Subject: Sideboard for our dining range

Hello,

We run furniture shops and need a wooden sideboard for tableware, with drawers above and cupboards below. We expect to sell about 500 a year at a middle price. Customers buy this range as solid timber, so the case and fronts can't be veneered board; hidden panels are up to you. The fronts should carry a bold zigzag in the wood itself, not printed or painted.

It stands against a masonry wall, which may be drilled. It may take up 1,900 mm of wall, stand 900 mm high and reach 550 mm into the room, handles included. It arrives in one piece and two people carry it in, so keep it under 70 kg. Floors can be 10 mm out of level, and we want 80 mm free underneath for cleaning.

Each drawer should hold cutlery and linen in a space of at least 700 x 290 mm, 90 mm deep, and come out at least 200 mm. The cupboards must take 300 mm dinner plates, with one level for jugs 230 mm tall. Every door should open to at least 90 degrees, also with its neighbours open.

Allow for 50 kg on top, 20 kg on any shelf, 40 kg on the cupboard floor and 10 kg in each drawer. Shelves shouldn't sag more than 3 mm, and the drawers must still run with the top loaded. Homes are heated, with air between about 40 and 65% humidity over the year, and the doors mustn't stick in any season.

Children will hang on it. With everything open and 20 kg on the outer edge of a door, it must not fall over.

Regards,
Purchasing

**Design reasoning**

**What fills the space**

Three things in the brief pull against each other: solid timber that moves with the seasons, fronts that must not stick, and a mass that two people can carry.

I start with depth. A 300 mm plate needs a door in front of it and a back behind it. With 22 mm of door, 25 mm of stiffening on the door and a 15 mm back, that makes 362 mm. I take 400 mm. Filling the whole allowance (1,900 long, 900 high with the feet out, 494 deep) adds about 10 kg of timber in the decks, shelves and doors alone, which takes the cabinet past 70 kg. So I settle on 1,700 x 400 x 805 mm.

A divider makes two bays of 827.5 mm, each with a drawer over a cupboard. One door per cupboard would save four hinges, but it would be over 800 mm wide, and a child on its edge would have twice the lever. I use a pair of doors per bay.

The timber is mahogany, at about 600 kg/m³ and 10,000 N/mm² along the grain. Oak, at about 700, would add 8 kg to 0.078 m³ of wood and leave little more than 1 kg of the mass limit.

**A case that swells as one**

Top, bottom, ends, divider and shelves are edge-glued boards 15 mm thick. Their grain runs round the case, so they all swell front to back together. At 500 a year I have them routed from glued panels, with no special tooling.

The ends have tongues only 7 mm thick, set to the inside, which leaves a 7.9 mm lip at each end of the top. A full 15 mm tongue would leave no lip. Shelves and drawer rails enter the uprights by only 5 mm, in housings 5.5 mm deep. The divider is housed from both faces at the same height, which leaves a 4 mm web; housings 7.5 mm deep, as in the top, would cut it through.

The shelf is fixed, because it then ties end to divider. Its middle is 420 mm above the floor, with 257.5 mm clear below for jugs and 197.5 mm above. Under 200 N spread evenly it sags 5 x 200 x 827.5³ / (384 x 10,000 x 100,700) = 1.5 mm.

The top is harder. With 500 N in the middle of a bay, a plain 15 mm board sags 500 x 827.5³ / (48 x 10,000 x 112,500) = 5 mm, and the drawer front has 2 mm above it. A 60 x 25 mm rail glued and screwed underneath, behind the drawer front, makes a T. Counting only the front half of the top, I = 534,000 mm⁴ and the sag is 1.1 mm.

The back could be one thin sheet, but the wall straps need wood to bite in. I use a 15 mm frame round two 4 mm plywood panels. It also squares the case and stops racking.

**Zigzag fronts in solid wood**

Grooves cut in a plain board would draw the zigzag, but the grain would stay upright. I glue 7 mm strips at 45 degrees onto 15 mm boards: 16 on each door and 20 on each drawer. All 104 come from one moulded lath, 60 mm wide and chamfered, mitred on a saw; 24 of them are also trimmed at a corner on the router. The rows lie 0.5 mm apart so that each strip can swell.

The door boards are upright staves, so they move in width. I take 0.175% per point of moisture, and 8 to 12% moisture indoors. The doors are cut and hung at 9%. Each is held at its hinge cups, which leaves 771.5 mm of cross grain per pair growing into the meeting gap: 771.5 x 0.00175 x 3 = 4 mm. A neat 3 mm gap would bind in a damp summer. I set 6 mm.

Two 25 x 25 mm battens on each door's back keep its middle flat. Their screws are 150 mm apart, so the outer 129 mm on each side can still curl.

The drawers have bar pulls, but each door has a 35 mm finger hole, bored through strip and board after gluing. When the two doors beside the divider both stand open at 90 degrees, their faces are only 15 + 2 x 6 = 27 mm apart, and bar pulls standing out 36 mm each would already meet at about 86. The hole lies within one strip, 40 mm from the door's free edge, and its rims are rounded. It interrupts the zigzag and lets some dust in.

**Hinges and slides**

Butt hinges would show and would need a separate catch. Bought concealed hinges adjust, and their springs hold the doors shut against one block per pair. The 35 mm bore is 12.5 mm deep, leaving 2.5 mm of board and the strip in front of it. The plate screws go 12 mm into the uprights. In the 15 mm divider, screws from both faces would meet, so one door's hinges sit 10 mm further from its middle.

Wooden runners would be cheap, but the drawer is 802 mm wide and 349 mm deep. Pulled out 250 mm, it has 99 mm left in its guides. With friction of 0.4 it then jams when pulled more than 99 / (2 x 0.4) = 124 mm off centre. Ball slides avoid that. I choose three-quarter extension with a 250 mm stroke. Full extension would carry 20 kg of contents another 100 mm forward, or 20 Nm. I estimate that only about 22 Nm keeps the unstrapped cabinet on its rear feet with everything open and both drawers full, so full extension would use nearly all of it.

The drawer boxes have 10 mm sides and 12 mm fronts and backs, tongued and glued round a 6 mm plywood bottom.

**Standing, and staying up**

The base is a welded frame of 40 mm square steel tube with a 1.2 mm wall, powder-coated. It leaves 100 mm free under the rails. Each long rail takes half of 1,500 N of load and about 525 N of cabinet, so 1,013 N over 1,620 mm: 1,013 x 1,620 / 8 / 2,200 = 93 N/mm², well under the steel's 235. Alone it would sag about 6 mm; the glued case above is much deeper and shares the load.

Eight tabs hold the bottom by screws in slots, since the steel doesn't swell and the bottom does. Bought M8 feet screw into inserts in the legs and give 14 mm of levelling with two diameters of thread still engaged.

A child's 200 N on a door edge 0.41 m ahead of the front feet makes 82 Nm. With everything open and both drawers full, the cabinet alone resists only about 22 Nm, so two bought straps tie the back frame to the wall. They act about 0.6 m from the front feet: 82 / 0.6 = 137 N, ignoring the cabinet's own weight. With a child on an end door, the nearer strap may take nearly all of it. I estimate 700 N for each screw in the back, still to be tested.

**Putting it together**

Shelves and drawer rails go between divider and ends, then come the bottom, the back and the top with its rails, in one glue-up. The case is lacquered and screwed to the finished base. Slides and hinge plates follow, then the drawers and doors. The straps are fitted on site.

**Check against the brief**

- Room: met. 1,700 mm long, 805 to 819 mm high, and 456 mm from the wall with pulls and strap gap.
- Mass under 70 kg: met. The nominal figure is 57 kg, but my sum of the pieces gives about 61 kg, and I judge by that.
- Floor 10 mm out, 80 mm free: met, with 14 and 100 mm.
- Drawer space: met. 782 x 325 mm (322 at the pull screws' heads) and 102 mm deep.
- Drawer travel: met, 250 mm.
- Plates and jugs: met. 338 mm behind the battens, 257.5 mm under the shelf.
- Shelf sag: when first loaded, 1.5 mm with the load spread and 2.3 mm with all 20 kg in the middle. Years of load add about 60% by creep. Spread, that makes 1.5 x 1.6 = 2.4 mm: met. In the middle it makes 2.3 x 1.6 = 3.7 mm: missed, so the shelf must be thicker or get a rail under its front edge.
- Drawers running under a loaded top: missed under a lasting load. By calculation, 1.1 mm of sag and about 0.5 mm of damp-season swelling leave 0.4 mm of the 2 mm gap at first, but with the same creep they take 1.1 x 1.6 + 0.5 = 2.3 mm. The gap above the fronts must grow or the top rail be stiffer, and the result be tested.
- Loads of 50, 20, 40 and 10 kg: the sums above cover the top, shelves and base; the cupboard floor, the drawer bottoms and the glued joints are to be tested.
- Doors to 90 degrees: met. Each opens 100 degrees alone. The two beside the divider have 13.5 mm each to spare at 90, which over 398 mm of door is another 1.9 degrees, so together they reach about 92.
- Doors free in all seasons: about 2 mm is left at 12% moisture; to be tested, because curling takes some of it.
- Child on a door: to be tested. The top hinge also sees about 200 x 0.4 / 0.266 = 300 N of pull.
- Solid case and fronts, zigzag in the wood: met.
- Middle price: not costed; parts and labour have to be priced at 500 a year before release, against a target price from the buyer.

Two more points stay open. The 6 mm meeting gap is plainly wider than the 2 and 3 mm gaps elsewhere. And the longest strips are glued across some 200 mm of moving board, so a door can bow. A stable core would cure both, but the brief rules it out, so the buyer has to be asked whether to keep the wide gap or allow such a core under the solid strips. The bow has to be measured on a trial door at 8 and 12% moisture; if the door binds, the gap must grow; if it stands proud, the strips must be thinner and the board thicker by as much.

design.py (build123d, millimetres) builds the pieces and their assembly, and ends with product, the parts list, where each made piece names the folder of its shop programs. Its other words: bodies: what moves as one, the first standing still; joins: how the copies of a body hold; joints: a tree, each at 0 in the pose drawn; stops: copies that meet at the end of a range; order: each copy with the way it comes from, and how far; show: about six seconds of the product at work; carries: the load of its use; yearly: how many are made in a year; spec: the ratings, loads, sizes and flows of such a product.

FILE: design.py
"""Chevron-front sideboard: two drawers over four doors, on a welded steel base."""
from math import atan2, cos, degrees, radians
from build123d import *

WOOD = "mahogany"
PLYWOOD, STEEL = "plywood", "mild steel S235"

# Carcass, of edge-glued boards whose grain runs round it: x = 0 is its middle, y = 0 its front
WIDTH, DEPTH, HEIGHT, BOARD = 1700, 400, 805, 15
BASE_H, DRAWER_OPENING = 140, 150  # HEIGHT and BASE_H take in the feet's pads
SHELF_Y, SHELF_Z = 27, 420  # front edge, middle of the thickness
EASE_R = 1.5
RAIL_W = 60
TONGUE, TENON, SHOULDER = 7, 5, 15  # of uprights; of rails and shelves
FIT, GLUE_ROOM, CORNER_R = 0.2, 0.5, 3.5  # play across a joint and under it, routed corners
BAY = (WIDTH - 3 * BOARD) / 2
BAY_X = (BAY + BOARD) / 2
END_X = WIDTH / 2 - BOARD
FLOOR, CEILING = BASE_H + BOARD, HEIGHT - BOARD
INNER_H, INNER_D = CEILING - FLOOR, DEPTH - BOARD
MID_Z = (FLOOR + CEILING) / 2
RAIL_TOP = CEILING - DRAWER_OPENING
RAIL_Z = RAIL_TOP - BOARD / 2
SHELF_D = INNER_D - SHELF_Y
TOP_RAIL_Y, TOP_RAIL_H, TOP_RAIL_SCREW_XS = 54, 25, (-370, 0, 370)  # stiffens the top, behind a drawer's front

# Back
FRAME_W = 50
PANEL_T, FRAME_GROOVE, PANEL_PLAY = 4, 10, 1
BACK_W, BACK_H = 2 * (END_X + TONGUE - GLUE_ROOM), INNER_H - FIT
STILE_W, MUNTIN_W, STILE_L = BACK_W / 2 - END_X + FRAME_W, BOARD + 2 * FRAME_W, BACK_H - 2 * FRAME_W
STILE_X = (BACK_W - STILE_W) / 2
SHELF_SCREW_X, DIVIDER_SCREW_Z = (BAY - FRAME_W) / 2, 200  # from their middles
STILE_SCREWS = [(BAY_X + SHELF_SCREW_X - STILE_X, SHELF_Z - MID_Z)]
MUNTIN_SCREWS = [p for s in (-1, 1) for p in ((s * (BAY_X - SHELF_SCREW_X), SHELF_Z - MID_Z), (0, s * DIVIDER_SCREW_Z))]

# Anti-tip straps, from the outer stiles to the wall: it stands by itself, and they hold it when an open door or drawer is leant on
STRAP_W, STRAP_T, STRAP_END, STRAP_Z, STRAP_DROP, WALL_GAP = 20, 1.5, 10, 715, 50, 20
EYELET_D, EYELET_BORE, EYELET_T, BUCKLE, PLUG_D, PLUG_L = 14, 5, 4, (24, 5, 14), 6, 35

# Doors and drawer fronts
GAP, DOOR_GAP = 2, 3  # round a front; at a door's hinge edge
MEETING_GAP = 6  # between a pair of doors cut and hung at 9% moisture; at 12% they swell 4 into it
STRIP_W, STRIP_T, STRIP_ANGLE, STRIP_CHAMFER = 60, 7, 45, 2.5  # moulded lath, chamfered along both edges
STRIP_GAP, STRIP_HOLE_D = 0.5, 7  # room for the laths to swell, and round a pull's screw
STRIP_PITCH = (STRIP_W + STRIP_GAP) / cos(radians(STRIP_ANGLE))
FRONT_T = STRIP_T + BOARD
DOOR_W, DOOR_H = (BAY - 2 * DOOR_GAP - MEETING_GAP) / 2, RAIL_TOP - BOARD - FLOOR - 2 * GAP
DOOR_Z = FLOOR + GAP + DOOR_H / 2
DOOR_APEX, DOOR_ROWS = 43, 8  # first chevron's point under the top edge
DOOR_SWING = 100  # each door alone; opened together, the inner two meet at about 92
FRONT_W, FRONT_H = BAY - 2 * GAP, DRAWER_OPENING - 2 * GAP
FRONT_Z = CEILING - DRAWER_OPENING / 2
FRONT_APEX, FRONT_ROWS = FRONT_H + STRIP_PITCH - FRONT_W / 4, 5  # a groove runs into each field's lower corner
BATTEN_L, BATTEN, BATTEN_BEVEL, BATTEN_SCREW_X, COUNTERBORE_D = 300, 25, 45, 75, 12
COUNTERBORE_DEPTH = 6
STOP_L, STOP_H = 45, 12
STOP_W = 25

# Pulls: bars with M4 screws on the drawers, a finger hole through each door
PULL_L, PULL_BAR, PULL_OUT = 200, 12, 36
FINGER_D, FINGER_EDGE, FINGER_DROP = 35, 40, 17  # from a door's free edge, under its middle: centred on one strip
POST_L, POST_X = PULL_OUT - PULL_BAR, (PULL_L - PULL_BAR) / 2
PULL_THREAD, TAP_DRILL, TAP_DEPTH, TAP_HOLE_DEPTH, PULL_HOLE_D = 4, 3.3, 10, 14, 5
# A field of strips: width, height, first chevron's point, finger hole or pull screws
DOOR_FIELD = (DOOR_W / 2, DOOR_H, DOOR_APEX, [(DOOR_W / 2 - FINGER_EDGE, -FINGER_DROP)])
DRAWER_FIELD = (FRONT_W / 4, FRONT_H, FRONT_APEX, [(FRONT_W / 4 - POST_X, 0)])
# The rows that differ in a field: bored for a door's finger hole, drilled for a pull's screws, or ending at a drawer's middle seam
DOOR_PULL_ROWS, FRONT_PULL_ROWS = {4: "bored"}, {1: "middle", 2: "middle", 3: "drilled"}

# Concealed inset hinge: 35 cup with the 48/6 screw pattern, System 32 plate 37 behind the door
HINGE_INSET = 100  # hinges and battens, from a door's top and bottom
STAGGER = 10  # the second door's hinges lie further apart, so that the screws miss each other in the divider
HINGE_Z = DOOR_H / 2 - HINGE_INSET
HINGE_ZS = (HINGE_Z, HINGE_Z + STAGGER, HINGE_Z, HINGE_Z)
CUP_D, CUP_DEPTH, CUP_X, BORE_D, BORE_DEPTH = 34.8, 12, 22, 35, 12.5
FLANGE_L, FLANGE_W, FLANGE_T, ARM_W = 66, 20, 2, 17
ARM_OUTLINE = [(31, 10.8), (38, 10.8), (38, 28), (22, 50), (20, 92), (3, 92), (3, 45), (20, 28), (31, 16)]  # cranked
RECESS_X, RECESS_L, CUP_FLOOR = 28, 22, 0.6
PLATE_L, PLATE_W, PLATE_T, PLATE_ADJUST = 48, 24, 3, 2  # its slots set the door's height
SADDLE_H, SADDLE_W, SADDLE_NECK, SADDLE_L = 11, 13, 8, 45  # the dovetail that the arm clips onto
CLIP_Y, CLIP_L, CLIP_GRIP = 84, 5, 0.6
SETTING_SCREWS, SETTING_D = [(22, 60), (21, 80)], 7  # they set the door sideways and in depth
CUP_SCREWS = [(CUP_X + 6, z) for z in (-24, 24)]
PLATE_Y, PLATE_PITCH = FRONT_T + 37, 32
PLATE_SCREWS = [(PLATE_Y, s * PLATE_PITCH / 2) for s in (-1, 1)]
PIVOT = (13, 7)  # the bought hinge's inside, a sprung four-bar linkage, is drawn as one curved link about this point
LINK_IN, LINK_OUT, LINK_W, LUG_W, LINK_PLAY = 19.5, 22, 6, 14, 0.05
LINK_START, LUG_START, LINK_END = 9, 117, 124  # degrees about the pivot, shut

# Ball slides: the standard 12.7 a side, three-quarter extension, holes on System 32; the halves part for fitting
SLIDE_L, SLIDE_H, SLIDE_T, SLIDE_SHEET, STROKE = 350, 35, 12.7, 1.2, 250
SLIDE_SETBACK = 2  # behind the inset front, so that the slide's own buffer stops the drawer
SLIDE_Y = FRONT_T + SLIDE_SETBACK
CHANNEL_T, MEMBER_H, MEMBER_T, BALL_D, BALL_X, BALL_PLAY, BUFFER = 11, 22, 8, 5, 7, 0.05, 2
LEVER_X, LEVER_W, LEVER_T, LEVER_TAIL, LEVER_L = 5, 3, 1.5, 50, 95
CATCH, BARB_L, BARB_H, BARB_GRIP = 6, 12, 4.5, 2.5
SLIDE_HOLE_D, SLIDE_SLOT_L, MEMBER_HOLES = 4, 9, (35, 67, 163, 323)
CHANNEL_HOLES = {1: (35, 163, 291), -1: (67, 195, 323)}  # each hand has its set, so that the screws miss each other in the divider

# Drawer boxes
BOX_IN_D, BOX_H, BOX_T, SIDE_T, BOX_LIFT = 325, 118, 12, 10, 4
BOX_GROOVE, BOTTOM_T, BOTTOM_Z, SLIDE_UP, SIDE_PILOT_DEPTH = 4.5, 6, 10, 50, 8
FRONT_SCREWS = [(x, z) for x in (-300, 300) for z in (-35, 25)]  # from the front's middle
BOX_W, BOX_D, BOX_Z = BAY - 2 * SLIDE_T, BOX_IN_D + 2 * BOX_T, RAIL_TOP + BOX_LIFT
BOX_IN_W, SLIDE_Z = BOX_W - 2 * SIDE_T, BOX_Z + SLIDE_UP
DOOR_STOP_Y = FRONT_T + STOP_W / 2

# Base: 40 square tube, M8 levelling feet
TUBE, TUBE_R, PAD_D, PAD_H = 40, 2, 18, 5
WALL, INSERT_FLANGE, INSERT_L, STUD_D, STUD_L, STUD_PITCH = 1.2, 2, 25, 8, 30, 1.25
TAB, TAB_T, TAB_R, TAB_SLOT_W, TAB_SLOT_L, TAB_XS = 40, 3, 3, 7, 11, (-740, -250, 250, 740)  # for the bottom's screws
WASHER_D, WASHER_BORE, WASHER_T, BASE_PILOT_D = 15, 5.3, 1.2, 3.4  # ISO 7093 M5 under a 4.8 screw
VENT_D = 4  # lets the air out of the rails in welding and in the oven
INSERT_CORE, RIBS, RIB_T, RIB_PITCH = 35, 3, 2, 7
LEG_L, LONG_RAIL_L, SHORT_RAIL_L = BASE_H - PAD_H - INSERT_FLANGE, WIDTH - 2 * TUBE, DEPTH - 2 * TUBE
LEG_X, LEG_YS = (WIDTH - TUBE) / 2, (TUBE / 2, DEPTH - TUBE / 2)
TAB_YS = (TUBE + TAB / 2, DEPTH - TUBE - TAB / 2)

# Screw holes
SCREW_D, CLEAR_D, PILOT_D, PILOT_DEPTH, EDGE_PILOT_DEPTH, SUNK = 4, 4.5, 2.8, 12, 17, 0.5
SMALL_SCREW_D, SMALL_PILOT_D, CUP_PILOT_DEPTH = 3.5, 2.5, 13  # hinges and slides
SINK_D = 2 * (SCREW_D + SUNK)

C, LO, HI = Align.CENTER, Align.MIN, Align.MAX
UP, DOWN, FRONT, REAR = (0, 0, 1), (0, 0, -1), (0, -1, 0), (0, 1, 0)
SIDES = (-1, 1)


def facing(out, points):
    """Places whose z axis points out of a face."""
    return [Location(Plane(p, z_dir=out)) for p in points]


def holes(out, points, d=PILOT_D, depth=PILOT_DEPTH):
    with Locations(*facing(out, points)):
        Hole(d / 2, depth)


def countersunk(out, points):
    with Locations(*facing(out, points)):
        CounterSinkHole(CLEAR_D / 2, SINK_D / 2, counter_sink_angle=90)


def tenoned(length, width, tenon):
    """Outline of a board with a shouldered tenon at each end."""
    with BuildSketch() as outline:
        Rectangle(length, width)
        Rectangle(length + 2 * tenon, width - 2 * SHOULDER)
        roots = outline.vertices().filter_by(lambda v: abs(v.X) < (length + tenon) / 2 and abs(v.Y) < (width - SHOULDER) / 2)
        fillet(roots, CORNER_R)
    return outline.sketch


def housing(width, thickness):
    """Stopped housing along y for the tenon of a board of this width."""
    return RectangleRounded(thickness + FIT, width - 2 * SHOULDER + 4 * CORNER_R, CORNER_R)


def deck():
    """What top and bottom share; the housed face is z = 0, the board lies under it."""
    with BuildPart() as part:
        Box(WIDTH, DEPTH, BOARD, align=(C, LO, HI))
        with BuildSketch():
            with Locations(*[(s * (END_X + TONGUE / 2), DEPTH / 2) for s in SIDES]):
                housing(DEPTH, TONGUE)
            with Locations((0, INNER_D / 2)):
                housing(INNER_D, BOARD)
        extrude(amount=-TONGUE - GLUE_ROOM, mode=Mode.SUBTRACT)
    return part.part


def make_top():
    with BuildPart() as part:
        add(deck())
        fillet(part.faces().sort_by(Axis.Z)[0].edges(), EASE_R)
        holes(UP, [(b * BAY_X + x, TOP_RAIL_Y, 0) for b in SIDES for x in TOP_RAIL_SCREW_XS])
    return part.part


def make_bottom():
    with BuildPart() as part:
        add(deck())
        holes(UP, [(b * BAY_X, DOOR_STOP_Y, 0) for b in SIDES])
        holes(DOWN, [(x, y, -BOARD) for x in TAB_XS for y in TAB_YS], BASE_PILOT_D)
    return part.part


def upright(depth, faces):
    """What ends and divider share, about the middle of the front edge; faces: the hinges' height on each face toward a bay."""
    with BuildPart() as part:
        with BuildSketch(Plane((0, depth / 2, 0), x_dir=UP, z_dir=(1, 0, 0))):
            add(tenoned(INNER_H, depth, TONGUE))
        extrude(amount=BOARD / 2, both=True)
        for s, hinge_z in faces.items():
            with BuildSketch(Plane((s * BOARD / 2, 0, -MID_Z), x_dir=UP, z_dir=(-1, 0, 0))):
                with Locations((RAIL_Z, RAIL_W / 2)):
                    housing(RAIL_W, BOARD)
                with Locations((SHELF_Z, SHELF_Y + SHELF_D / 2)):
                    housing(SHELF_D, BOARD)
            extrude(amount=s * (TENON + GLUE_ROOM), mode=Mode.SUBTRACT)
            plates = [(s * BOARD / 2, y, DOOR_Z - MID_Z + k * hinge_z + z) for k in SIDES for y, z in PLATE_SCREWS]
            slide = [(s * BOARD / 2, SLIDE_Y + y, SLIDE_Z - MID_Z) for y in CHANNEL_HOLES[s]]
            holes((s, 0, 0), plates + slide, SMALL_PILOT_D)
    return part.part


def make_end(side):
    with BuildPart() as part:
        add(upright(DEPTH, {-side: HINGE_Z}))
        with Locations(*[(side * TONGUE / 2, 0, k * (INNER_H + TONGUE) / 2) for k in SIDES]):
            Box(BOARD - TONGUE, DEPTH, TONGUE, align=(C, LO, C), mode=Mode.SUBTRACT)  # barefaced tongues
        with Locations((-side * (BOARD - TONGUE) / 2, INNER_D, 0)):
            Box(TONGUE, BOARD, HEIGHT, align=(C, LO, C), mode=Mode.SUBTRACT)  # rebate for the back
        fillet(part.edges().filter_by(Axis.Z).group_by(Axis.Y)[0].sort_by(Axis((0, 0, 0), (side, 0, 0)))[-1], EASE_R)
    return part.part


def make_divider():
    with BuildPart() as part:
        add(upright(INNER_D, {-1: HINGE_ZS[1], 1: HINGE_ZS[2]}))
        holes(REAR, [(0, INNER_D, s * DIVIDER_SCREW_Z) for s in SIDES], depth=EDGE_PILOT_DEPTH)
    return part.part


def make_drawer_rail():
    with BuildPart() as part:
        extrude(tenoned(BAY, RAIL_W, TENON), amount=BOARD / 2, both=True)
    return part.part


def make_top_rail():
    with BuildPart() as part:
        Box(BAY - 2 * GLUE_ROOM, RAIL_W, TOP_RAIL_H, align=(C, C, LO))
        countersunk(UP, [(x, 0, TOP_RAIL_H) for x in TOP_RAIL_SCREW_XS])
    return part.part


def make_shelf():
    with BuildPart() as part:
        extrude(tenoned(BAY, SHELF_D, TENON), amount=BOARD / 2, both=True)
        fillet(part.edges().group_by(Axis.Y)[0].sort_by(Axis.Z)[-1], EASE_R)
        holes(REAR, [(s * SHELF_SCREW_X, SHELF_D / 2, 0) for s in SIDES], depth=EDGE_PILOT_DEPTH)
    return part.part


def make_back_rail():
    with BuildPart() as part:
        Box(BACK_W, BOARD, FRAME_W)
        with Locations((0, 0, FRAME_W / 2)):
            Box(BACK_W, PANEL_T + FIT, FRAME_GROOVE + GLUE_ROOM, align=(C, C, HI), mode=Mode.SUBTRACT)
    return part.part


def make_back_stile(width, grooved, screws):
    with BuildPart() as part:
        Box(width, BOARD, STILE_L)
        Box(width, PANEL_T, STILE_L + 2 * FRAME_GROOVE)
        with Locations(*[(s * width / 2, 0, 0) for s in grooved]):
            Box(2 * FRAME_GROOVE, PANEL_T + FIT, INNER_H, mode=Mode.SUBTRACT)
        countersunk(REAR, [(x, BOARD / 2, z) for x, z in screws])
    return part.part


def make_outer_stile(side):
    with BuildPart() as part:
        add(make_back_stile(STILE_W, [-side], [(side * x, z) for x, z in STILE_SCREWS]))
        holes(REAR, [(0, BOARD / 2, STRAP_Z - MID_Z)])
    return part.part


def make_back_panel():
    with BuildPart() as part:
        Box(BAY - 2 * (FRAME_W - FRAME_GROOVE + PANEL_PLAY), PANEL_T, STILE_L + 2 * (FRAME_GROOVE - PANEL_PLAY))
    return part.part


def make_stop():
    with BuildPart() as part:
        Box(STOP_L, STOP_W, STOP_H, align=(C, C, LO))
        countersunk(UP, [(0, 0, STOP_H)])
    return part.part


def make_door_board(hand, hinge_z=HINGE_Z):
    """Upright edge-glued staves. hand 1 is hinged on its left, -1 on its right; the back is y = 0."""
    with BuildPart() as part:
        Box(DOOR_W, BOARD, DOOR_H, align=(C, HI, C))
        holes(REAR, [(hand * x, 0, z) for x, z in DOOR_FIELD[3]], FINGER_D, BOARD)  # eased with the back's edges
        fillet(part.faces().sort_by(Axis.Y)[-1].edges(), EASE_R)
        for k in SIDES:
            holes(REAR, [(hand * (CUP_X - DOOR_W / 2), 0, k * hinge_z)], BORE_D, BORE_DEPTH)
            holes(REAR, [(hand * (x - DOOR_W / 2), 0, k * hinge_z + z) for x, z in CUP_SCREWS], SMALL_PILOT_D, CUP_PILOT_DEPTH)
            holes(REAR, [(s * BATTEN_SCREW_X, 0, k * HINGE_Z) for s in SIDES])
    return part.part


def make_batten():
    with BuildPart() as part:
        with BuildSketch():
            Trapezoid(BATTEN_L, BATTEN, BATTEN_BEVEL, align=(C, LO))
        extrude(amount=BATTEN / 2, both=True)
        fillet(part.edges().filter_by(Axis.X), EASE_R)
        holes(REAR, [(s * BATTEN_SCREW_X, BATTEN, 0) for s in SIDES], COUNTERBORE_D, COUNTERBORE_DEPTH)
        countersunk(REAR, [(s * BATTEN_SCREW_X, BATTEN - COUNTERBORE_DEPTH, 0) for s in SIDES])
    return part.part


def strip_place(field, side, row):
    """Where a strip lies, from the middle of the chevrons' seam; rows count from the top."""
    _, height, apex, _ = field
    return Location((0, height / 2 - apex - (row - 3.5) * STRIP_PITCH), -side * STRIP_ANGLE)


def make_strip(field, side, row, kind=""):
    """One chevron strip, its grain along x, mitred to the field on that side of the seam."""
    width, height, _, hole_points = field
    seam = strip_place(field, side, row).inverse()
    with BuildPart() as part:
        with BuildSketch(Plane.YZ) as lath:
            Rectangle(STRIP_W, STRIP_T, align=(C, LO))
            chamfer(lath.vertices().group_by(Axis.Y)[-1], STRIP_CHAMFER)
        extrude(amount=2 * width, both=True)
        # square at the rim
        far = width - STRIP_CHAMFER * (kind == "middle")
        with BuildSketch(Plane(seam * Location(Plane.XZ))):
            Polygon((0, 0), (side * width, 0), (side * far, STRIP_T), (side * STRIP_CHAMFER, STRIP_T), align=None)
        extrude(amount=height / 2, both=True, mode=Mode.INTERSECT)
        if kind in ("drilled", "bored"):
            d = FINGER_D if kind == "bored" else STRIP_HOLE_D
            holes(UP, [(seam * Pos(side * x, y, STRIP_T)).position for x, y in hole_points], d, STRIP_T)
        if kind == "bored":
            fillet(part.edges().filter_by(GeomType.CIRCLE).sort_by(Axis.Z)[-1], EASE_R)
    return part.part


def make_drawer_front():
    with BuildPart() as part:
        Box(FRONT_W, BOARD, FRONT_H, align=(C, HI, C))
        holes(REAR, [(x, 0, z) for x, z in FRONT_SCREWS])
        holes(REAR, [(s * POST_X, 0, 0) for s in SIDES], PULL_HOLE_D, BOARD)
    return part.part


def make_drawer_side(side):
    """The inner face is x = 0, the middle of the box y = 0."""
    with BuildPart() as part:
        with Locations((side * SIDE_T / 2, 0)):
            Box(SIDE_T, BOX_D, BOX_H, align=(C, C, LO))
        with Locations((0, 0, BOTTOM_Z + BOTTOM_T / 2)):
            Box(2 * BOX_GROOVE, BOX_D, BOTTOM_T + FIT, mode=Mode.SUBTRACT)
        with Locations(*[(0, s * (BOX_IN_D / 2 + BOX_T / 4), 0) for s in SIDES]):
            Box(2 * (BOX_GROOVE + GLUE_ROOM), BOX_T / 2 + FIT, BOX_H, align=(C, C, LO), mode=Mode.SUBTRACT)
        holes((side, 0, 0), [(side * SIDE_T, SLIDE_SETBACK + y - BOX_D / 2, SLIDE_UP) for y in MEMBER_HOLES], SMALL_PILOT_D, SIDE_PILOT_DEPTH)
    return part.part


def make_box_back():
    """The inner face is y = 0."""
    with BuildPart() as part:
        Box(BOX_IN_W, BOX_T, BOX_H, align=(C, HI, LO))
        Box(BOX_IN_W + 2 * BOX_GROOVE, BOX_T / 2, BOX_H, align=(C, HI, LO))
        with Locations((0, 0, BOTTOM_Z + BOTTOM_T / 2)):
            Box(BOX_W, 2 * BOX_GROOVE, BOTTOM_T + FIT, mode=Mode.SUBTRACT)
    return part.part


def make_box_front():
    with BuildPart() as part:
        add(make_box_back())
        countersunk(REAR, [(x, 0, FRONT_Z - BOX_Z + z) for x, z in FRONT_SCREWS])
        holes(REAR, [(s * POST_X, 0, FRONT_Z - BOX_Z) for s in SIDES], PULL_HOLE_D, BOX_T)
    return part.part


def make_drawer_bottom():
    with BuildPart() as part:
        lap = 2 * (BOX_GROOVE - GLUE_ROOM)
        Box(BOX_IN_W + lap, BOX_IN_D + lap, BOTTOM_T, align=(C, C, LO))
    return part.part


def make_pull_grip():
    with BuildPart() as part:
        Box(PULL_L, PULL_BAR, PULL_BAR, align=(C, C, LO))
    return part.part


def make_pull_post():
    with BuildPart() as part:
        Box(PULL_BAR, PULL_BAR, POST_L, align=(C, C, LO))
        holes(DOWN, [(0, 0, 0)], TAP_DRILL, TAP_HOLE_DEPTH)
        holes(DOWN, [(0, 0, 0)], PULL_THREAD, TAP_DEPTH)
    return part.part

def make_tube(length):
    with BuildPart() as part:
        with BuildSketch(Plane.YZ):
            RectangleRounded(TUBE, TUBE, TUBE_R)
            RectangleRounded(TUBE - 2 * WALL, TUBE - 2 * WALL, TUBE_R - WALL, mode=Mode.SUBTRACT)
        extrude(amount=length / 2, both=True)
    return part.part


def make_base_rail(length):
    """Long at front and rear; short at each end, and under the divider"""
    with BuildPart() as part:
        add(make_tube(length))
        holes(UP, [(0, 0, TUBE / 2)], VENT_D, TUBE / 2)
    return part.part

def make_base_tab():
    """Its edge at -x is welded to a long rail; the slot lets the bottom swell."""
    with BuildPart() as part:
        with BuildSketch() as outline:
            Rectangle(TAB, TAB)
            fillet(outline.vertices().group_by(Axis.X)[-1], TAB_R)
            SlotOverall(TAB_SLOT_L, TAB_SLOT_W, mode=Mode.SUBTRACT)
        extrude(amount=TAB_T)
    return part.part


# Bought parts
def make_leg_insert():
    with BuildPart() as part:
        with BuildSketch():
            RectangleRounded(TUBE, TUBE, TUBE_R)
        extrude(amount=INSERT_FLANGE)
        Box(INSERT_CORE, INSERT_CORE, INSERT_L, align=(C, C, LO))
        # its ribs are sold oversize and bend back in the tube; drawn at the tube's bore
        with BuildSketch(*[Plane.XY.offset((k + 1) * RIB_PITCH) for k in range(RIBS)]):
            RectangleRounded(TUBE - 2 * WALL, TUBE - 2 * WALL, TUBE_R - WALL)
        extrude(amount=RIB_T)
        Hole(STUD_D / 2)
    return part.part


def make_foot():
    with BuildPart() as part:
        Cylinder(PAD_D / 2, PAD_H, align=(C, C, HI))
        fillet(part.edges().sort_by(Axis.Z)[0], EASE_R)
        Cylinder(STUD_D / 2, STUD_L, align=(C, C, LO))
    return part.part


def link(width, start, play=0):
    """A sector about the pivot, for the hinge's link and for its way through the arm."""
    with BuildPart() as part:
        with BuildSketch(Plane.XZ.rotated((0, 0, start))), Locations(((LINK_IN + LINK_OUT) / 2, 0)):
            Rectangle(LINK_OUT - LINK_IN + 2 * play, width + 2 * play)
        revolve(revolution_arc=LINK_END - start)
    return Pos(PIVOT) * part.part


def make_hinge_cup():
    """As it lies when shut: x = 0 is the bay's wall, y = 0 the carcass's front."""
    back = Plane((0, FRONT_T, 0), x_dir=(1, 0, 0), z_dir=REAR)
    with BuildPart() as part:
        with BuildSketch(back), Locations((DOOR_GAP + CUP_X, 0)):
            Circle(CUP_D / 2)
        extrude(amount=-CUP_DEPTH)
        with BuildSketch(back), Locations((DOOR_GAP + CUP_SCREWS[0][0], 0)):
            SlotOverall(FLANGE_L, FLANGE_W, rotation=90)
        extrude(amount=FLANGE_T)
        with Locations((RECESS_X, FRONT_T - CUP_DEPTH + CUP_FLOOR, 0)):
            Box(RECESS_L, BOARD, ARM_W + 1, align=(C, LO, C), mode=Mode.SUBTRACT)
        add([link(LINK_W, LINK_START), link(LUG_W, LUG_START)])
        with Locations(*facing(REAR, [(DOOR_GAP + u, FRONT_T + FLANGE_T, z) for u, z in CUP_SCREWS])):
            CounterSinkHole(2, SMALL_SCREW_D, FLANGE_T, 90)
    return part.part


def saddle():
    with BuildPart() as part:
        with BuildSketch(Plane.XZ.offset(PLATE_W / 2 - PLATE_Y)):
            Polygon((0, -SADDLE_NECK / 2), (SADDLE_H, -SADDLE_W / 2), (SADDLE_H, SADDLE_W / 2), (0, SADDLE_NECK / 2), align=None)
        extrude(amount=-SADDLE_L)
        with BuildSketch():  # the notch for the arm's catch
            Polygon((SADDLE_H, CLIP_Y), (SADDLE_H, CLIP_Y + CLIP_L), (SADDLE_H - CLIP_GRIP, CLIP_Y), align=None)
        extrude(amount=SADDLE_NECK / 2, both=True, mode=Mode.SUBTRACT)
    return part.part


def make_hinge_arm():
    with BuildPart() as part:
        with BuildSketch():
            Polygon(*ARM_OUTLINE, align=None)
        extrude(amount=ARM_W / 2, both=True)
        add([link(LINK_W, 0, LINK_PLAY), link(LUG_W, LUG_START - DOOR_SWING, LINK_PLAY)], mode=Mode.SUBTRACT)  # the step ends the swing
        add(saddle(), mode=Mode.SUBTRACT)
        with Locations(*facing((1, 0, 0), SETTING_SCREWS)):
            Cylinder(SETTING_D / 2, 2 * FLANGE_T)
    return part.part


def make_hinge_plate():
    face = Plane.YZ.offset(PLATE_T)
    with BuildPart() as part:
        with BuildSketch(face), Locations((PLATE_Y, 0)):
            RectangleRounded(PLATE_W, PLATE_L, CORNER_R)
        extrude(amount=-PLATE_T)
        add(saddle())
        with BuildSketch(face), Locations(*PLATE_SCREWS):
            SlotCenterToCenter(2 * PLATE_ADJUST, SCREW_D, rotation=90)
        extrude(amount=-PLATE_T, mode=Mode.SUBTRACT)
        with BuildSketch(face), Locations(*PLATE_SCREWS):
            SlotCenterToCenter(2 * PLATE_ADJUST, 2 * SMALL_SCREW_D, rotation=90)
        extrude(amount=SMALL_SCREW_D - SCREW_D / 2, dir=(-1, 0, 0), taper=45, mode=Mode.SUBTRACT)
    return part.part


def make_slide_channel():
    """The cabinet's half of a slide: x = 0 is the bay's wall, y = 0 its front end."""
    with BuildPart() as part:
        Box(CHANNEL_T, SLIDE_L, SLIDE_H, align=(LO, LO, C))
        with BuildSketch(Plane.XZ):
            with Locations((SLIDE_SHEET, 0)):
                Rectangle(SLIDE_T, MEMBER_H + SLIDE_SHEET, align=(LO, C))
            with Locations(*[(BALL_X, s * MEMBER_H / 2) for s in SIDES]):
                Circle(BALL_D / 2 + BALL_PLAY)
        extrude(amount=BUFFER - SLIDE_L, mode=Mode.SUBTRACT)
        with Locations((0, 0, BARB_GRIP - BARB_H)):
            Box(LEVER_X + LEVER_W, CATCH, CATCH, align=(LO, LO, HI))  # the catch that ends the stroke
        with BuildSketch(Plane.YZ):
            for first, *others in CHANNEL_HOLES.values():
                with Locations((first, 0)):
                    Circle(SLIDE_HOLE_D / 2)
                with Locations(*[(y, 0) for y in others]):
                    SlotOverall(SLIDE_SLOT_L, SLIDE_HOLE_D)  # the upright swells across its grain
        extrude(amount=SLIDE_SHEET, mode=Mode.SUBTRACT)
    return part.part


def make_slide_member():
    """The drawer's half, with its release lever; the rows of balls are drawn as plain beads"""
    barb = CATCH + STROKE
    tail, root = barb - LEVER_TAIL, barb - LEVER_TAIL + LEVER_L
    with BuildPart() as part:
        with BuildSketch(Plane.XZ):
            with Locations((SLIDE_T, 0)):
                Rectangle(MEMBER_T, MEMBER_H, align=(HI, C))
            with Locations(*[(BALL_X, s * MEMBER_H / 2) for s in SIDES]):
                Circle(BALL_D / 2)
            with Locations((SLIDE_T - SLIDE_SHEET, 0)):
                Rectangle(SLIDE_T, MEMBER_H - 2 * SLIDE_SHEET, align=(HI, C), mode=Mode.SUBTRACT)
        extrude(amount=BUFFER - SLIDE_L)
        with BuildSketch(Plane.YZ.offset(LEVER_X)):
            Polygon((tail, 0), (barb, 0), (barb, -BARB_H), (barb + BARB_L, 0), (root, 0), (root, LEVER_T), (tail, LEVER_T), align=None)
        extrude(amount=LEVER_W)
        with Locations((LEVER_X, root, 0)):
            Box(SLIDE_T - LEVER_X, CATCH, CATCH, align=(LO, LO, C))
        holes((1, 0, 0), [(SLIDE_T, y, 0) for y in MEMBER_HOLES], SLIDE_HOLE_D, SLIDE_SHEET)
    return part.part


def make_wall_strap():
    """As its buckle has drawn it tight: y = 0 is the sideboard's back, z = 0 the screw in it."""
    inner = [(0, STRAP_END), (0, -STRAP_END), (WALL_GAP - STRAP_T, STRAP_END - STRAP_DROP), (WALL_GAP - STRAP_T, -STRAP_END - STRAP_DROP)]
    with BuildPart() as part:
        with BuildSketch(Plane.YZ):
            Polygon(*inner, *[(y + STRAP_T, z) for y, z in inner[::-1]], align=None)
        extrude(amount=STRAP_W / 2, both=True)
        with Locations(Pos(0, WALL_GAP / 2, -STRAP_DROP / 2) * Rot(degrees(atan2(WALL_GAP, STRAP_DROP - 2 * STRAP_END)), 0, 0)):
            Box(*BUCKLE)
        with Locations(*facing(REAR, [(0, EYELET_T / 2, 0), (0, WALL_GAP - EYELET_T / 2, -STRAP_DROP)])):
            Cylinder(EYELET_D / 2, EYELET_T)
            Cylinder(EYELET_BORE / 2, EYELET_T, mode=Mode.SUBTRACT)
    return part.part


def turned(*profile):
    with BuildPart() as part:
        with BuildSketch(Plane.XZ):
            Polygon(*profile, align=None)
        revolve()
    return part.part


def make_wood_screw(d, length):
    return turned((0, 0), (0, -length), (d / 2, 1.2 * d - length), (d / 2, -d / 2), (d, 0))


def make_pan_screw(d, length, head_d, head_h, point):
    return turned((0, head_h), (0, -length), (d / 2, point - length), (d / 2, 0), (head_d / 2, 0), (head_d / 2, head_h / 2), (head_d / 3, head_h))


def make_washer(d, bore, t):
    return turned((bore / 2, 0), (d / 2, 0), (d / 2, t), (bore / 2, t))


# Places
OVER, ROUND = Rot(0, 180, 0), Rot(0, 0, 180)
FACE = Pos(0, -BOARD, 0) * Location(Plane.XZ)  # the face of a door board or drawer front
PULL_FACE = FACE * Pos(0, 0, STRIP_T)
DOORS = [(-END_X, 1, DOOR_SWING), (-BOARD / 2, -1, 0), (BOARD / 2, 1, 0), (END_X, -1, DOOR_SWING)]  # wall, hand, angle
hands = [hand for _, hand, _ in DOORS]
pivots = [(wall + hand * PIVOT[0], PIVOT[1], DOOR_Z) for wall, hand, _ in DOORS]
swings = [Pos(p) * Rot(0, 0, -hand * angle) * Pos(p).inverse() for p, (_, hand, angle) in zip(pivots, DOORS)]
doors = [swing * Pos(wall + hand * (DOOR_GAP + DOOR_W / 2), FRONT_T, DOOR_Z) for swing, (wall, hand, _) in zip(swings, DOORS)]
arms = [Pos(wall, 0, DOOR_Z + k * z) * Rot(0, 90 - 90 * hand, 0) for (wall, hand, _), z in zip(DOORS, HINGE_ZS) for k in SIDES]
cups = [swings[i // 2] * arm for i, arm in enumerate(arms)]
battens = [door * Pos(0, 0, k * HINGE_Z) for door in doors for k in SIDES]
fronts = [Pos(b * BAY_X, FRONT_T, FRONT_Z) for b in SIDES]
boxes = [Pos(b * BAY_X, FRONT_T + BOX_D / 2, BOX_Z) for b in SIDES]
pulls = [front * PULL_FACE for front in fronts]
posts = [pull * Pos(s * POST_X, 0) for pull in pulls for s in SIDES]
slides = [Pos(wall, SLIDE_Y, SLIDE_Z) * Rot(0, 90 - 90 * hand, 0) for wall, hand, _ in DOORS]
channel_screws = [slide * spot for slide, hand in zip(slides, hands) for spot in facing((1, 0, 0), [(SLIDE_SHEET, y, 0) for y in CHANNEL_HOLES[hand]])]
top_rails = [Pos(b * BAY_X, TOP_RAIL_Y, CEILING) * OVER for b in SIDES]
door_stops = [Pos(b * BAY_X, DOOR_STOP_Y, FLOOR) for b in SIDES]
back = Pos(0, DEPTH - BOARD / 2, MID_Z)
feet = [(s * LEG_X, y, PAD_H) for s in SIDES for y in LEG_YS]
tabs = [Location((x, y, BASE_H - TAB_T), angle) for y, angle in zip(TAB_YS, (90, -90)) for x in TAB_XS]
washers = [tab * OVER for tab in tabs]
straps = [Pos(s * STILE_X, DEPTH, STRAP_Z) for s in SIDES]


def put(part, places):
    return [place * part for place in places]


def on(places, out, points):
    """The same screw places on each of several copies."""
    return [place * spot for place in places for spot in facing(out, points)]


def door_strips(side, row, kind=""):
    """A door's finger hole goes through the field at its free edge."""
    seams = [door for door, hand in zip(doors, hands) if kind == DOOR_PULL_ROWS.get(row, "") * (side == hand)]
    return put(make_strip(DOOR_FIELD, side, row, kind), [s * FACE * strip_place(DOOR_FIELD, side, row) for s in seams])


def drawer_strips(side, row, kind=""):
    """A drawer's pull stands on its two inner fields."""
    seams = [front * Pos(s * FRONT_W / 4, 0) for front in fronts for s in SIDES if kind == FRONT_PULL_ROWS.get(row, "") * (side != s)]
    return put(make_strip(DRAWER_FIELD, side, row, kind), [s * FACE * strip_place(DRAWER_FIELD, side, row) for s in seams])


if __name__ == "__main__":
    short_screw, long_screw, hinge_screw = make_wood_screw(SCREW_D, 20), make_wood_screw(SCREW_D, 30), make_wood_screw(SMALL_SCREW_D, 15)
    assembly = Compound(children=[
        Pos(0, 0, FLOOR) * make_bottom(),  # Bottom-1
        Pos(0, 0, CEILING) * OVER * make_top(),  # Top-1
        Pos(-END_X - BOARD / 2, 0, MID_Z) * make_end(-1),  # Left end-1
        Pos(END_X + BOARD / 2, 0, MID_Z) * make_end(1),  # Right end-1
        Pos(0, 0, MID_Z) * make_divider(),  # Divider-1
        *put(make_shelf(), [Pos(b * BAY_X, SHELF_Y + SHELF_D / 2, SHELF_Z) for b in SIDES]),  # Shelf
        *put(make_drawer_rail(), [Pos(b * BAY_X, RAIL_W / 2, RAIL_Z) for b in SIDES]),  # Drawer rail
        *put(make_top_rail(), top_rails),  # Top rail
        *put(make_stop(), door_stops),  # Door stop
        *put(make_back_rail(), [back * turn * Pos(0, 0, (FRAME_W - BACK_H) / 2) for turn in (Pos(), OVER)]),  # Back rail
        back * Pos(-STILE_X, 0) * make_outer_stile(-1),  # Left back stile-1
        back * Pos(STILE_X, 0) * make_outer_stile(1),  # Right back stile-1
        back * make_back_stile(MUNTIN_W, SIDES, MUNTIN_SCREWS),  # Middle back stile-1
        *put(make_back_panel(), [back * Pos(b * BAY_X, 0) for b in SIDES]),  # Back panel
        *put(make_base_rail(LONG_RAIL_L), [Pos(0, y, BASE_H - TUBE / 2) for y in LEG_YS]),  # Long base rail
        *put(make_base_rail(SHORT_RAIL_L), [Location((s * LEG_X, DEPTH / 2, BASE_H - TUBE / 2), 90) for s in (-1, 0, 1)]),  # Short base rail
        *put(make_tube(LEG_L), [Pos(x, y, BASE_H - LEG_L / 2) * Rot(0, 90, 0) for x, y, _ in feet]),  # Leg
        *put(make_base_tab(), tabs),  # Base tab
        *put(make_leg_insert(), map(Pos, feet)),  # Leg insert
        *put(make_foot(), map(Pos, feet)),  # Foot
        *put(make_door_board(1), doors[0::2]),  # Left door board
        doors[1] * make_door_board(-1, HINGE_ZS[1]),  # Inner right door board-1
        doors[3] * make_door_board(-1),  # Right door board-1
        *put(make_batten(), battens),  # Batten
        *put(make_hinge_cup(), cups),  # Hinge cup
        *put(make_hinge_arm(), arms),  # Hinge arm
        *put(make_hinge_plate(), arms),  # Hinge plate
        *put(make_slide_channel(), slides),  # Slide channel
        *put(make_slide_member(), slides),  # Slide member
        *put(make_drawer_front(), fronts),  # Drawer front
        *put(make_drawer_side(-1), [box * Pos(-BOX_IN_W / 2, 0) for box in boxes]),  # Left drawer side
        *put(make_drawer_side(1), [box * Pos(BOX_IN_W / 2, 0) for box in boxes]),  # Right drawer side
        *put(make_box_front(), [box * Pos(0, -BOX_IN_D / 2) for box in boxes]),  # Drawer box front
        *put(make_box_back(), [box * ROUND * Pos(0, -BOX_IN_D / 2) for box in boxes]),  # Drawer back
        *put(make_drawer_bottom(), [box * Pos(0, 0, BOTTOM_Z) for box in boxes]),  # Drawer bottom
        *put(make_pull_grip(), [pull * Pos(0, 0, POST_L) for pull in pulls]),  # Pull grip
        *put(make_pull_post(), posts),  # Pull post
        *door_strips(-1, 1),  # Door strip L1
        *door_strips(-1, 2),  # Door strip L2
        *door_strips(-1, 3),  # Door strip L3
        *door_strips(-1, 4),  # Door strip L4
        *door_strips(-1, 4, "bored"),  # Door strip L4 bored
        *door_strips(-1, 5),  # Door strip L5
        *door_strips(-1, 6),  # Door strip L6
        *door_strips(-1, 7),  # Door strip L7
        *door_strips(-1, 8),  # Door strip L8
        *door_strips(1, 1),  # Door strip R1
        *door_strips(1, 2),  # Door strip R2
        *door_strips(1, 3),  # Door strip R3
        *door_strips(1, 4),  # Door strip R4
        *door_strips(1, 4, "bored"),  # Door strip R4 bored
        *door_strips(1, 5),  # Door strip R5
        *door_strips(1, 6),  # Door strip R6
        *door_strips(1, 7),  # Door strip R7
        *door_strips(1, 8),  # Door strip R8
        *drawer_strips(-1, 1),  # Drawer strip L1
        *drawer_strips(-1, 1, "middle"),  # Drawer strip L1 middle
        *drawer_strips(-1, 2),  # Drawer strip L2
        *drawer_strips(-1, 2, "middle"),  # Drawer strip L2 middle
        *drawer_strips(-1, 3),  # Drawer strip L3
        *drawer_strips(-1, 3, "drilled"),  # Drawer strip L3 drilled
        *drawer_strips(-1, 4),  # Drawer strip L4
        *drawer_strips(-1, 5),  # Drawer strip L5
        *drawer_strips(1, 1),  # Drawer strip R1
        *drawer_strips(1, 1, "middle"),  # Drawer strip R1 middle
        *drawer_strips(1, 2),  # Drawer strip R2
        *drawer_strips(1, 2, "middle"),  # Drawer strip R2 middle
        *drawer_strips(1, 3),  # Drawer strip R3
        *drawer_strips(1, 3, "drilled"),  # Drawer strip R3 drilled
        *drawer_strips(1, 4),  # Drawer strip R4
        *drawer_strips(1, 5),  # Drawer strip R5
        *put(make_wall_strap(), straps),  # Wall strap
        *put(make_pan_screw(4.2, 16, 8, 3.5, 3.4), on(straps, REAR, [(0, EYELET_T, 0)])),  # Strap screw
        *put(make_pan_screw(4.2, 38, 8, 3.5, 3.4), on(straps, FRONT, [(0, WALL_GAP - EYELET_T, -STRAP_DROP)])),  # Wall screw
        *put(make_washer(PLUG_D, PILOT_D, PLUG_L), on(straps, REAR, [(0, WALL_GAP, -STRAP_DROP)])),  # Wall plug
        *put(make_wood_screw(SCREW_D, 35), on(top_rails, UP, [(x, 0, TOP_RAIL_H - SUNK) for x in TOP_RAIL_SCREW_XS])),  # Top rail screw
        *put(short_screw, on(door_stops, UP, [(0, 0, STOP_H - SUNK)])),  # Stop screw
        *put(long_screw, on([back], REAR, [(x, BOARD / 2 - SUNK, z) for x, z in MUNTIN_SCREWS + [(s * (STILE_X + x), z) for s in SIDES for x, z in STILE_SCREWS]])),  # Back screw
        *put(make_washer(WASHER_D, WASHER_BORE, WASHER_T), washers),  # Base washer
        *put(make_pan_screw(4.8, 16, 9.1, 4, 3.8), on(washers, UP, [(0, 0, WASHER_T)])),  # Base screw
        *put(long_screw, on(battens, REAR, [(s * BATTEN_SCREW_X, BATTEN - COUNTERBORE_DEPTH - SUNK, 0) for s in SIDES])),  # Batten screw
        *put(hinge_screw, on(cups, REAR, [(DOOR_GAP + x, FRONT_T + FLANGE_T, z) for x, z in CUP_SCREWS])),  # Cup screw
        *put(hinge_screw, on(arms, (1, 0, 0), [(PLATE_T, y, z) for y, z in PLATE_SCREWS])),  # Plate screw
        *put(short_screw, on(fronts, REAR, [(x, BOX_T - SUNK, z) for x, z in FRONT_SCREWS])),  # Front screw

        *put(make_pan_screw(SMALL_SCREW_D, 13, 6.6, 2.9, 2.8), channel_screws),  # Channel screw

        *put(make_pan_screw(SMALL_SCREW_D, 9.5, 6.6, 2.9, 2.8), on(slides, (-1, 0, 0), [(SLIDE_T - SLIDE_SHEET, y, 0) for y in MEMBER_HOLES])),  # Member screw
        *put(make_pan_screw(PULL_THREAD, 40, 8, 3.1, 0.5), on(posts, DOWN, [(0, 0, -FRONT_T - BOX_T)])),  # Drawer pull screw
    ])


def some(name, count, set_no=0):
    """The names of one set of copies; each door, drawer or bay has its set."""
    return [f"{name}-{set_no * count + k + 1}" for k in range(count)]


def step(copies, way, travel=60):
    return {"put": copies, "from": list(way), "travel": travel}


def group(name, steps, way, travel):
    return [{"group": name, "steps": steps}, step(["@" + name], way, travel)]


def strip_name(front, side, row, kind):
    return f"{front} strip {'L' if side < 0 else 'R'}{row} {kind}".strip()


def door_strip_copies(i):
    return [f"{strip_name('Door', s, row, DOOR_PULL_ROWS.get(row, '') * (s == hands[i]))}-{(i // 2 if row in DOOR_PULL_ROWS else i) + 1}"
            for s in SIDES for row in range(1, DOOR_ROWS + 1)]


def drawer_strip_copies(i):
    return [f"{strip_name('Drawer', s, row, FRONT_PULL_ROWS.get(row, '') * k)}-{(i if row in FRONT_PULL_ROWS else 2 * i + k) + 1}"
            for s in SIDES for row in range(1, FRONT_ROWS + 1) for k in (0, 1)]


def made(name, finish="acacia", material=WOOD):
    return {"folder": name.lower().replace(" ", "_"), "material": material, "finish": finish}


def glued(these, those):
    return [[a, b, "glue"] for a in these for b in those]


LEFT, RIGHT = (-1, 0, 0), (1, 0, 0)
BLACK = "#2b2b2d paint"
HINGE = {"bought": "concealed cup hinge 35, inset, 100 degrees, self-closing, clip-on", "finish": "nickel", "material": "steel"}
SLIDE = {"bought": "ball-bearing drawer slide 35 x 12.7 x 350, 25 kg, with hold-in and release lever", "finish": "zinc steel", "material": "steel"}
door_boards = ["Left door board-1", "Inner right door board-1", "Left door board-2", "Right door board-1"]
strip_names = sorted({c.rpartition("-")[0] for i in range(4) for c in door_strip_copies(i) + drawer_strip_copies(i // 2)})
pieces = {
    **{name: made(name) for name in strip_names + [
        "Top", "Bottom", "Left end", "Right end", "Divider", "Shelf", "Drawer rail", "Top rail", "Door stop", "Back rail",
        "Left back stile", "Right back stile", "Middle back stile", "Left door board", "Inner right door board", "Right door board", "Batten",
        "Drawer front", "Left drawer side", "Right drawer side", "Drawer box front", "Drawer back"]},
    **{name: made(name, "mahogany", PLYWOOD) for name in ("Back panel", "Drawer bottom")},
    **{name: made(name, BLACK, STEEL) for name in ("Long base rail", "Short base rail", "Leg", "Base tab", "Pull grip", "Pull post")},
    "Hinge cup": {**HINGE, "grams": 30},
    "Hinge arm": {**HINGE, "grams": 35},
    "Hinge plate": {"bought": "cruciform clip-on mounting plate for cup hinge, System 32", "finish": "nickel", "material": "steel", "grams": 15},
    "Slide channel": {**SLIDE, "grams": 170},
    "Slide member": {**SLIDE, "grams": 110},
    "Wall strap": {"bought": "adjustable anti-tip strap, 20 webbing with buckle and eyelets", "finish": "black fabric", "material": "webbing", "grams": 10},
    "Wall plug": {"bought": "nylon wall plug 6 x 35", "finish": "grey plastic", "material": "PA6", "grams": 1},
    "Leg insert": {"bought": "ribbed threaded insert for 40 x 40 x 1.2 tube, M8", "finish": "black plastic", "material": "PA6", "grams": 20,
                   "threads": [{"male": False, "d": STUD_D, "pitch": STUD_PITCH, "from": [0, 0, 0], "to": [0, 0, INSERT_L]}]},
    "Foot": {"bought": "levelling foot M8 x 30, pad 18", "finish": "black plastic", "material": "steel", "grams": 14,
             "threads": [{"male": True, "d": STUD_D, "pitch": STUD_PITCH, "from": [0, 0, 0], "to": [0, 0, STUD_L]}]},
    **{f"{name} screw": {"bought": "WOOD 4x20"} for name in ("Stop", "Front")},
    **{f"{name} screw": {"bought": "WOOD 4x30"} for name in ("Back", "Batten")},
    **{f"{name} screw": {"bought": "WOOD 3.5x15"} for name in ("Cup", "Plate")},
    "Top rail screw": {"bought": "WOOD 4x35"},
    **{f"{name} screw": {"bought": f"TAPPING {size}"} for name, size in (  # pan-head wood screws
        ("Base", "4.8x16"), ("Channel", "3.5x13"), ("Member", "3.5x9.5"), ("Strap", "4.2x16"), ("Wall", "4.2x38"))},
    "Base washer": {"bought": "large washer ISO 7093 M5", "finish": "zinc steel", "material": "steel", "grams": 1.5},
    "Drawer pull screw": {"bought": "ISO7045 M4x40", "finish": "blackened steel"},
}

# Carcass, base and back
ends, decks, rails = ["Left end-1", "Right end-1"], ["Top-1", "Bottom-1"], some("Back rail", 2)
stiles = ["Left back stile-1", "Right back stile-1", "Middle back stile-1"]
in_bay = [some("Drawer rail", 1, i) + some("Shelf", 1, i) for i in (0, 1)]
joins = glued(ends + ["Divider-1"], decks) + glued(stiles, rails) + glued(rails[:1], decks[1:]) + glued(rails[1:], decks[:1])
joins += glued(some("Door stop", 2), decks[1:]) + glued(some("Top rail", 2), decks[:1])
for i in (0, 1):
    joins += glued(in_bay[i], [ends[i], "Divider-1"]) + glued([stiles[i]], [ends[i]]) + glued(some("Back panel", 1, i), rails + [stiles[i], stiles[2]])
    joins += [[f"Long base rail-{i + 1}", other, "weld"] for other in ["Short base rail-2", *some("Base tab", 4, i)]]  # MIG, ground flush
for i in range(4):
    leg = f"Leg-{i + 1}"
    joins += [[leg, f"Long base rail-{i % 2 + 1}", "weld"], [leg, f"Short base rail-{i // 2 * 2 + 1}", "weld"], [f"Leg insert-{i + 1}", leg, "press"]]
joins += [[post, f"Pull grip-{i + 1}", "weld"] for i in range(2) for post in some("Pull post", 2, i)]  # TIG, ground flush

order = [
    # the case is glued up in one go, squared by its back, and then lacquered
    {"put": ["Divider-1"]}, step(in_bay[0], LEFT), step(in_bay[1], RIGHT), step(ends[:1], LEFT), step(ends[1:], RIGHT), step(["Bottom-1"], DOWN),
    *group("back", [{"put": rails[:1]}, step(stiles, UP), step(some("Back panel", 2), UP, INNER_H), step(rails[1:], UP)], REAR, 60),
    *group("top", [{"put": ["Top-1"]}, step(some("Top rail", 2), DOWN), step(some("Top rail screw", 6), DOWN)], UP, 60),
    step(some("Back screw", 6), REAR), step(some("Door stop", 2), FRONT), step(some("Stop screw", 2), UP),
    # the base is coated after its last weld, before the inserts go in
    *group("base", [{"put": ["Short base rail-2"]}, step(["Long base rail-1"], FRONT), step(["Long base rail-2"], REAR),
                    step(some("Leg", 4), DOWN, 150), step(["Short base rail-1", "Short base rail-3"], UP), step(some("Base tab", 8), UP),
                    step(some("Leg insert", 4), DOWN), step(some("Foot", 4), DOWN)], DOWN, 60),
    step(some("Base washer", 8), DOWN), step(some("Base screw", 8), DOWN),
]
for i, hand in enumerate(hands):  # each wall of a bay takes a slide's channel and two hinge plates
    order += [step(some("Slide channel", 1, i) + some("Hinge plate", 2, i), FRONT, DEPTH),
              step(some("Channel screw", 3, i) + some("Plate screw", 4, i), (hand, 0, 0))]
bodies, joints, stops = {"carcass": []}, [], []


def pull_steps(i, way):
    return group(f"pull {i + 1}", [{"put": some("Pull grip", 1, i)}, step(some("Pull post", 2, i), -Vector(way))], way, 30)


# A front's strips are laid on their board inside a frame that lines up the rim, pressed, and sanded flush with its edges
for i, side in enumerate(("left", "right")):
    name, strips = f"{side} drawer", drawer_strip_copies(i)
    front, box_front, box_back, bottom, *sides = (f"{n}-{i + 1}" for n in (
        "Drawer front", "Drawer box front", "Drawer back", "Drawer bottom", "Left drawer side", "Right drawer side"))
    screws, pull_screws, members = some("Front screw", 4, i), some("Drawer pull screw", 2, i), some("Slide member", 2, i)
    slide = [members[0], some("Slide channel", 2, i)[0]]
    bodies[name] = [box_front, box_back, *sides, bottom, front, *strips, *screws, *members, *some("Member screw", 8, i),
                    *some("Pull grip", 1, i), *some("Pull post", 2, i), *pull_screws]
    joins += glued(strips, [front]) + glued(sides, [box_front, box_back]) + glued([bottom], [box_front, box_back, *sides])
    # the levers' barbs end the stroke; they ride over the catches on the way in, and are pressed aside to take the drawer off
    joints.append({"name": name, "type": "slide", "on": "carcass", "moves": name, "at": list(boxes[i].position), "axis": FRONT,
                   "range": [0, STROKE], "holds_by": slide})
    stops += [{"joint": name, "at": at, "between": slide} for at in (0, STROKE)]
    order += group(name, [
        {"put": [bottom]}, step([box_front], FRONT), step([box_back], REAR), step(sides[:1], LEFT), step(sides[1:], RIGHT),
        *[step(copies, way) for k, way in enumerate((LEFT, RIGHT)) for copies in ([members[k]], some("Member screw", 4, 2 * i + k))],
        *group(f"{side} front", [{"put": [front]}, *[step([strip], FRONT) for strip in strips]], FRONT, 30),
        step(screws, REAR), *pull_steps(i, FRONT), step(pull_screws, REAR)], FRONT, DEPTH)

for i, (board, (_, hand, angle)) in enumerate(zip(door_boards, DOORS)):
    name, strips = f"door {i + 1}", door_strip_copies(i)
    out = Vector(FRONT).rotate(Axis.Z, -hand * angle)
    cup, arm = some("Hinge cup", 2, i), some("Hinge arm", 2, i)
    screws = some("Batten screw", 4, i) + some("Cup screw", 4, i)
    bodies[name] = [board, *strips, *some("Batten", 2, i), *cup, *screws]
    joins += glued(strips, [board]) + [[*clip, "snap"] for clip in zip(arm, some("Hinge plate", 2, i))]
    joints.append({"name": name, "type": "hinge", "on": "carcass", "moves": name, "at": pivots[i], "axis": [0, 0, -hand],
                   "range": [-angle, DOOR_SWING - angle], "holds_by": [cup[0], arm[0]]})  # both hinges' springs hold it shut
    stops += [{"joint": name, "at": -angle, "between": [board, f"Door stop-{i // 2 + 1}"]}, {"joint": name, "at": DOOR_SWING - angle, "between": [cup[0], arm[0]]}]
    order += group(name, [{"put": [board]}, *[step([strip], out) for strip in strips], step(some("Batten", 2, i), -out),
                          *[step(list(hinge), -out) for hinge in zip(cup, arm)], step(screws, -out)], FRONT, 150)

# On site each strap is let out, screwed to the wall and to the back, and drawn tight
for i in (0, 1):
    order += group(f"strap {i + 1}", [{"put": some("Wall plug", 1, i)}, step(some("Wall strap", 1, i), FRONT), step(some("Wall screw", 1, i), FRONT)], REAR, 60)
order.append(step(some("Strap screw", 2), REAR))

for i, foot in enumerate(some("Foot", 4)):  # a foot levels over its first 14 mm, with two diameters of thread left in the insert
    name = f"foot {i + 1}"
    bodies[name] = [foot]
    joints.append({"name": name, "type": "screw", "on": "carcass", "moves": name, "at": feet[i], "axis": DOWN, "pitch": STUD_PITCH,
                   "range": [0, 360 * STUD_L / STUD_PITCH], "comes_out": True})

product = {
    "name": "Chevron-front sideboard", "yearly": 500,
    "pieces": pieces, "bodies": bodies, "joins": joins, "joints": joints, "stops": stops, "order": order,
    "show": [{"move": {"door 1": -DOOR_SWING, "door 4": -DOOR_SWING}, "seconds": 1.2},
             {"move": {"left drawer": STROKE, "right drawer": STROKE / 2}, "seconds": 1.2},
             {"move": {"left drawer": 0, "right drawer": 0}, "seconds": 1},
             {"move": {"door 1": 0, "door 2": 90, "door 3": 90, "door 4": 0}, "seconds": 1.5},
             {"move": {"door 2": 0, "door 3": 0}, "seconds": 1.1}],
    "carries": [{"on": ["Top-1"], "newtons": 500}, {"on": ["Bottom-1"], "newtons": 400},
                *[{"on": [shelf], "newtons": 200} for shelf in some("Shelf", 2)],
                *[{"on": [bottom], "newtons": 100} for bottom in some("Drawer bottom", 2)]],
    "spec": {"size": [None, None, HEIGHT], "grams": 57000},
}
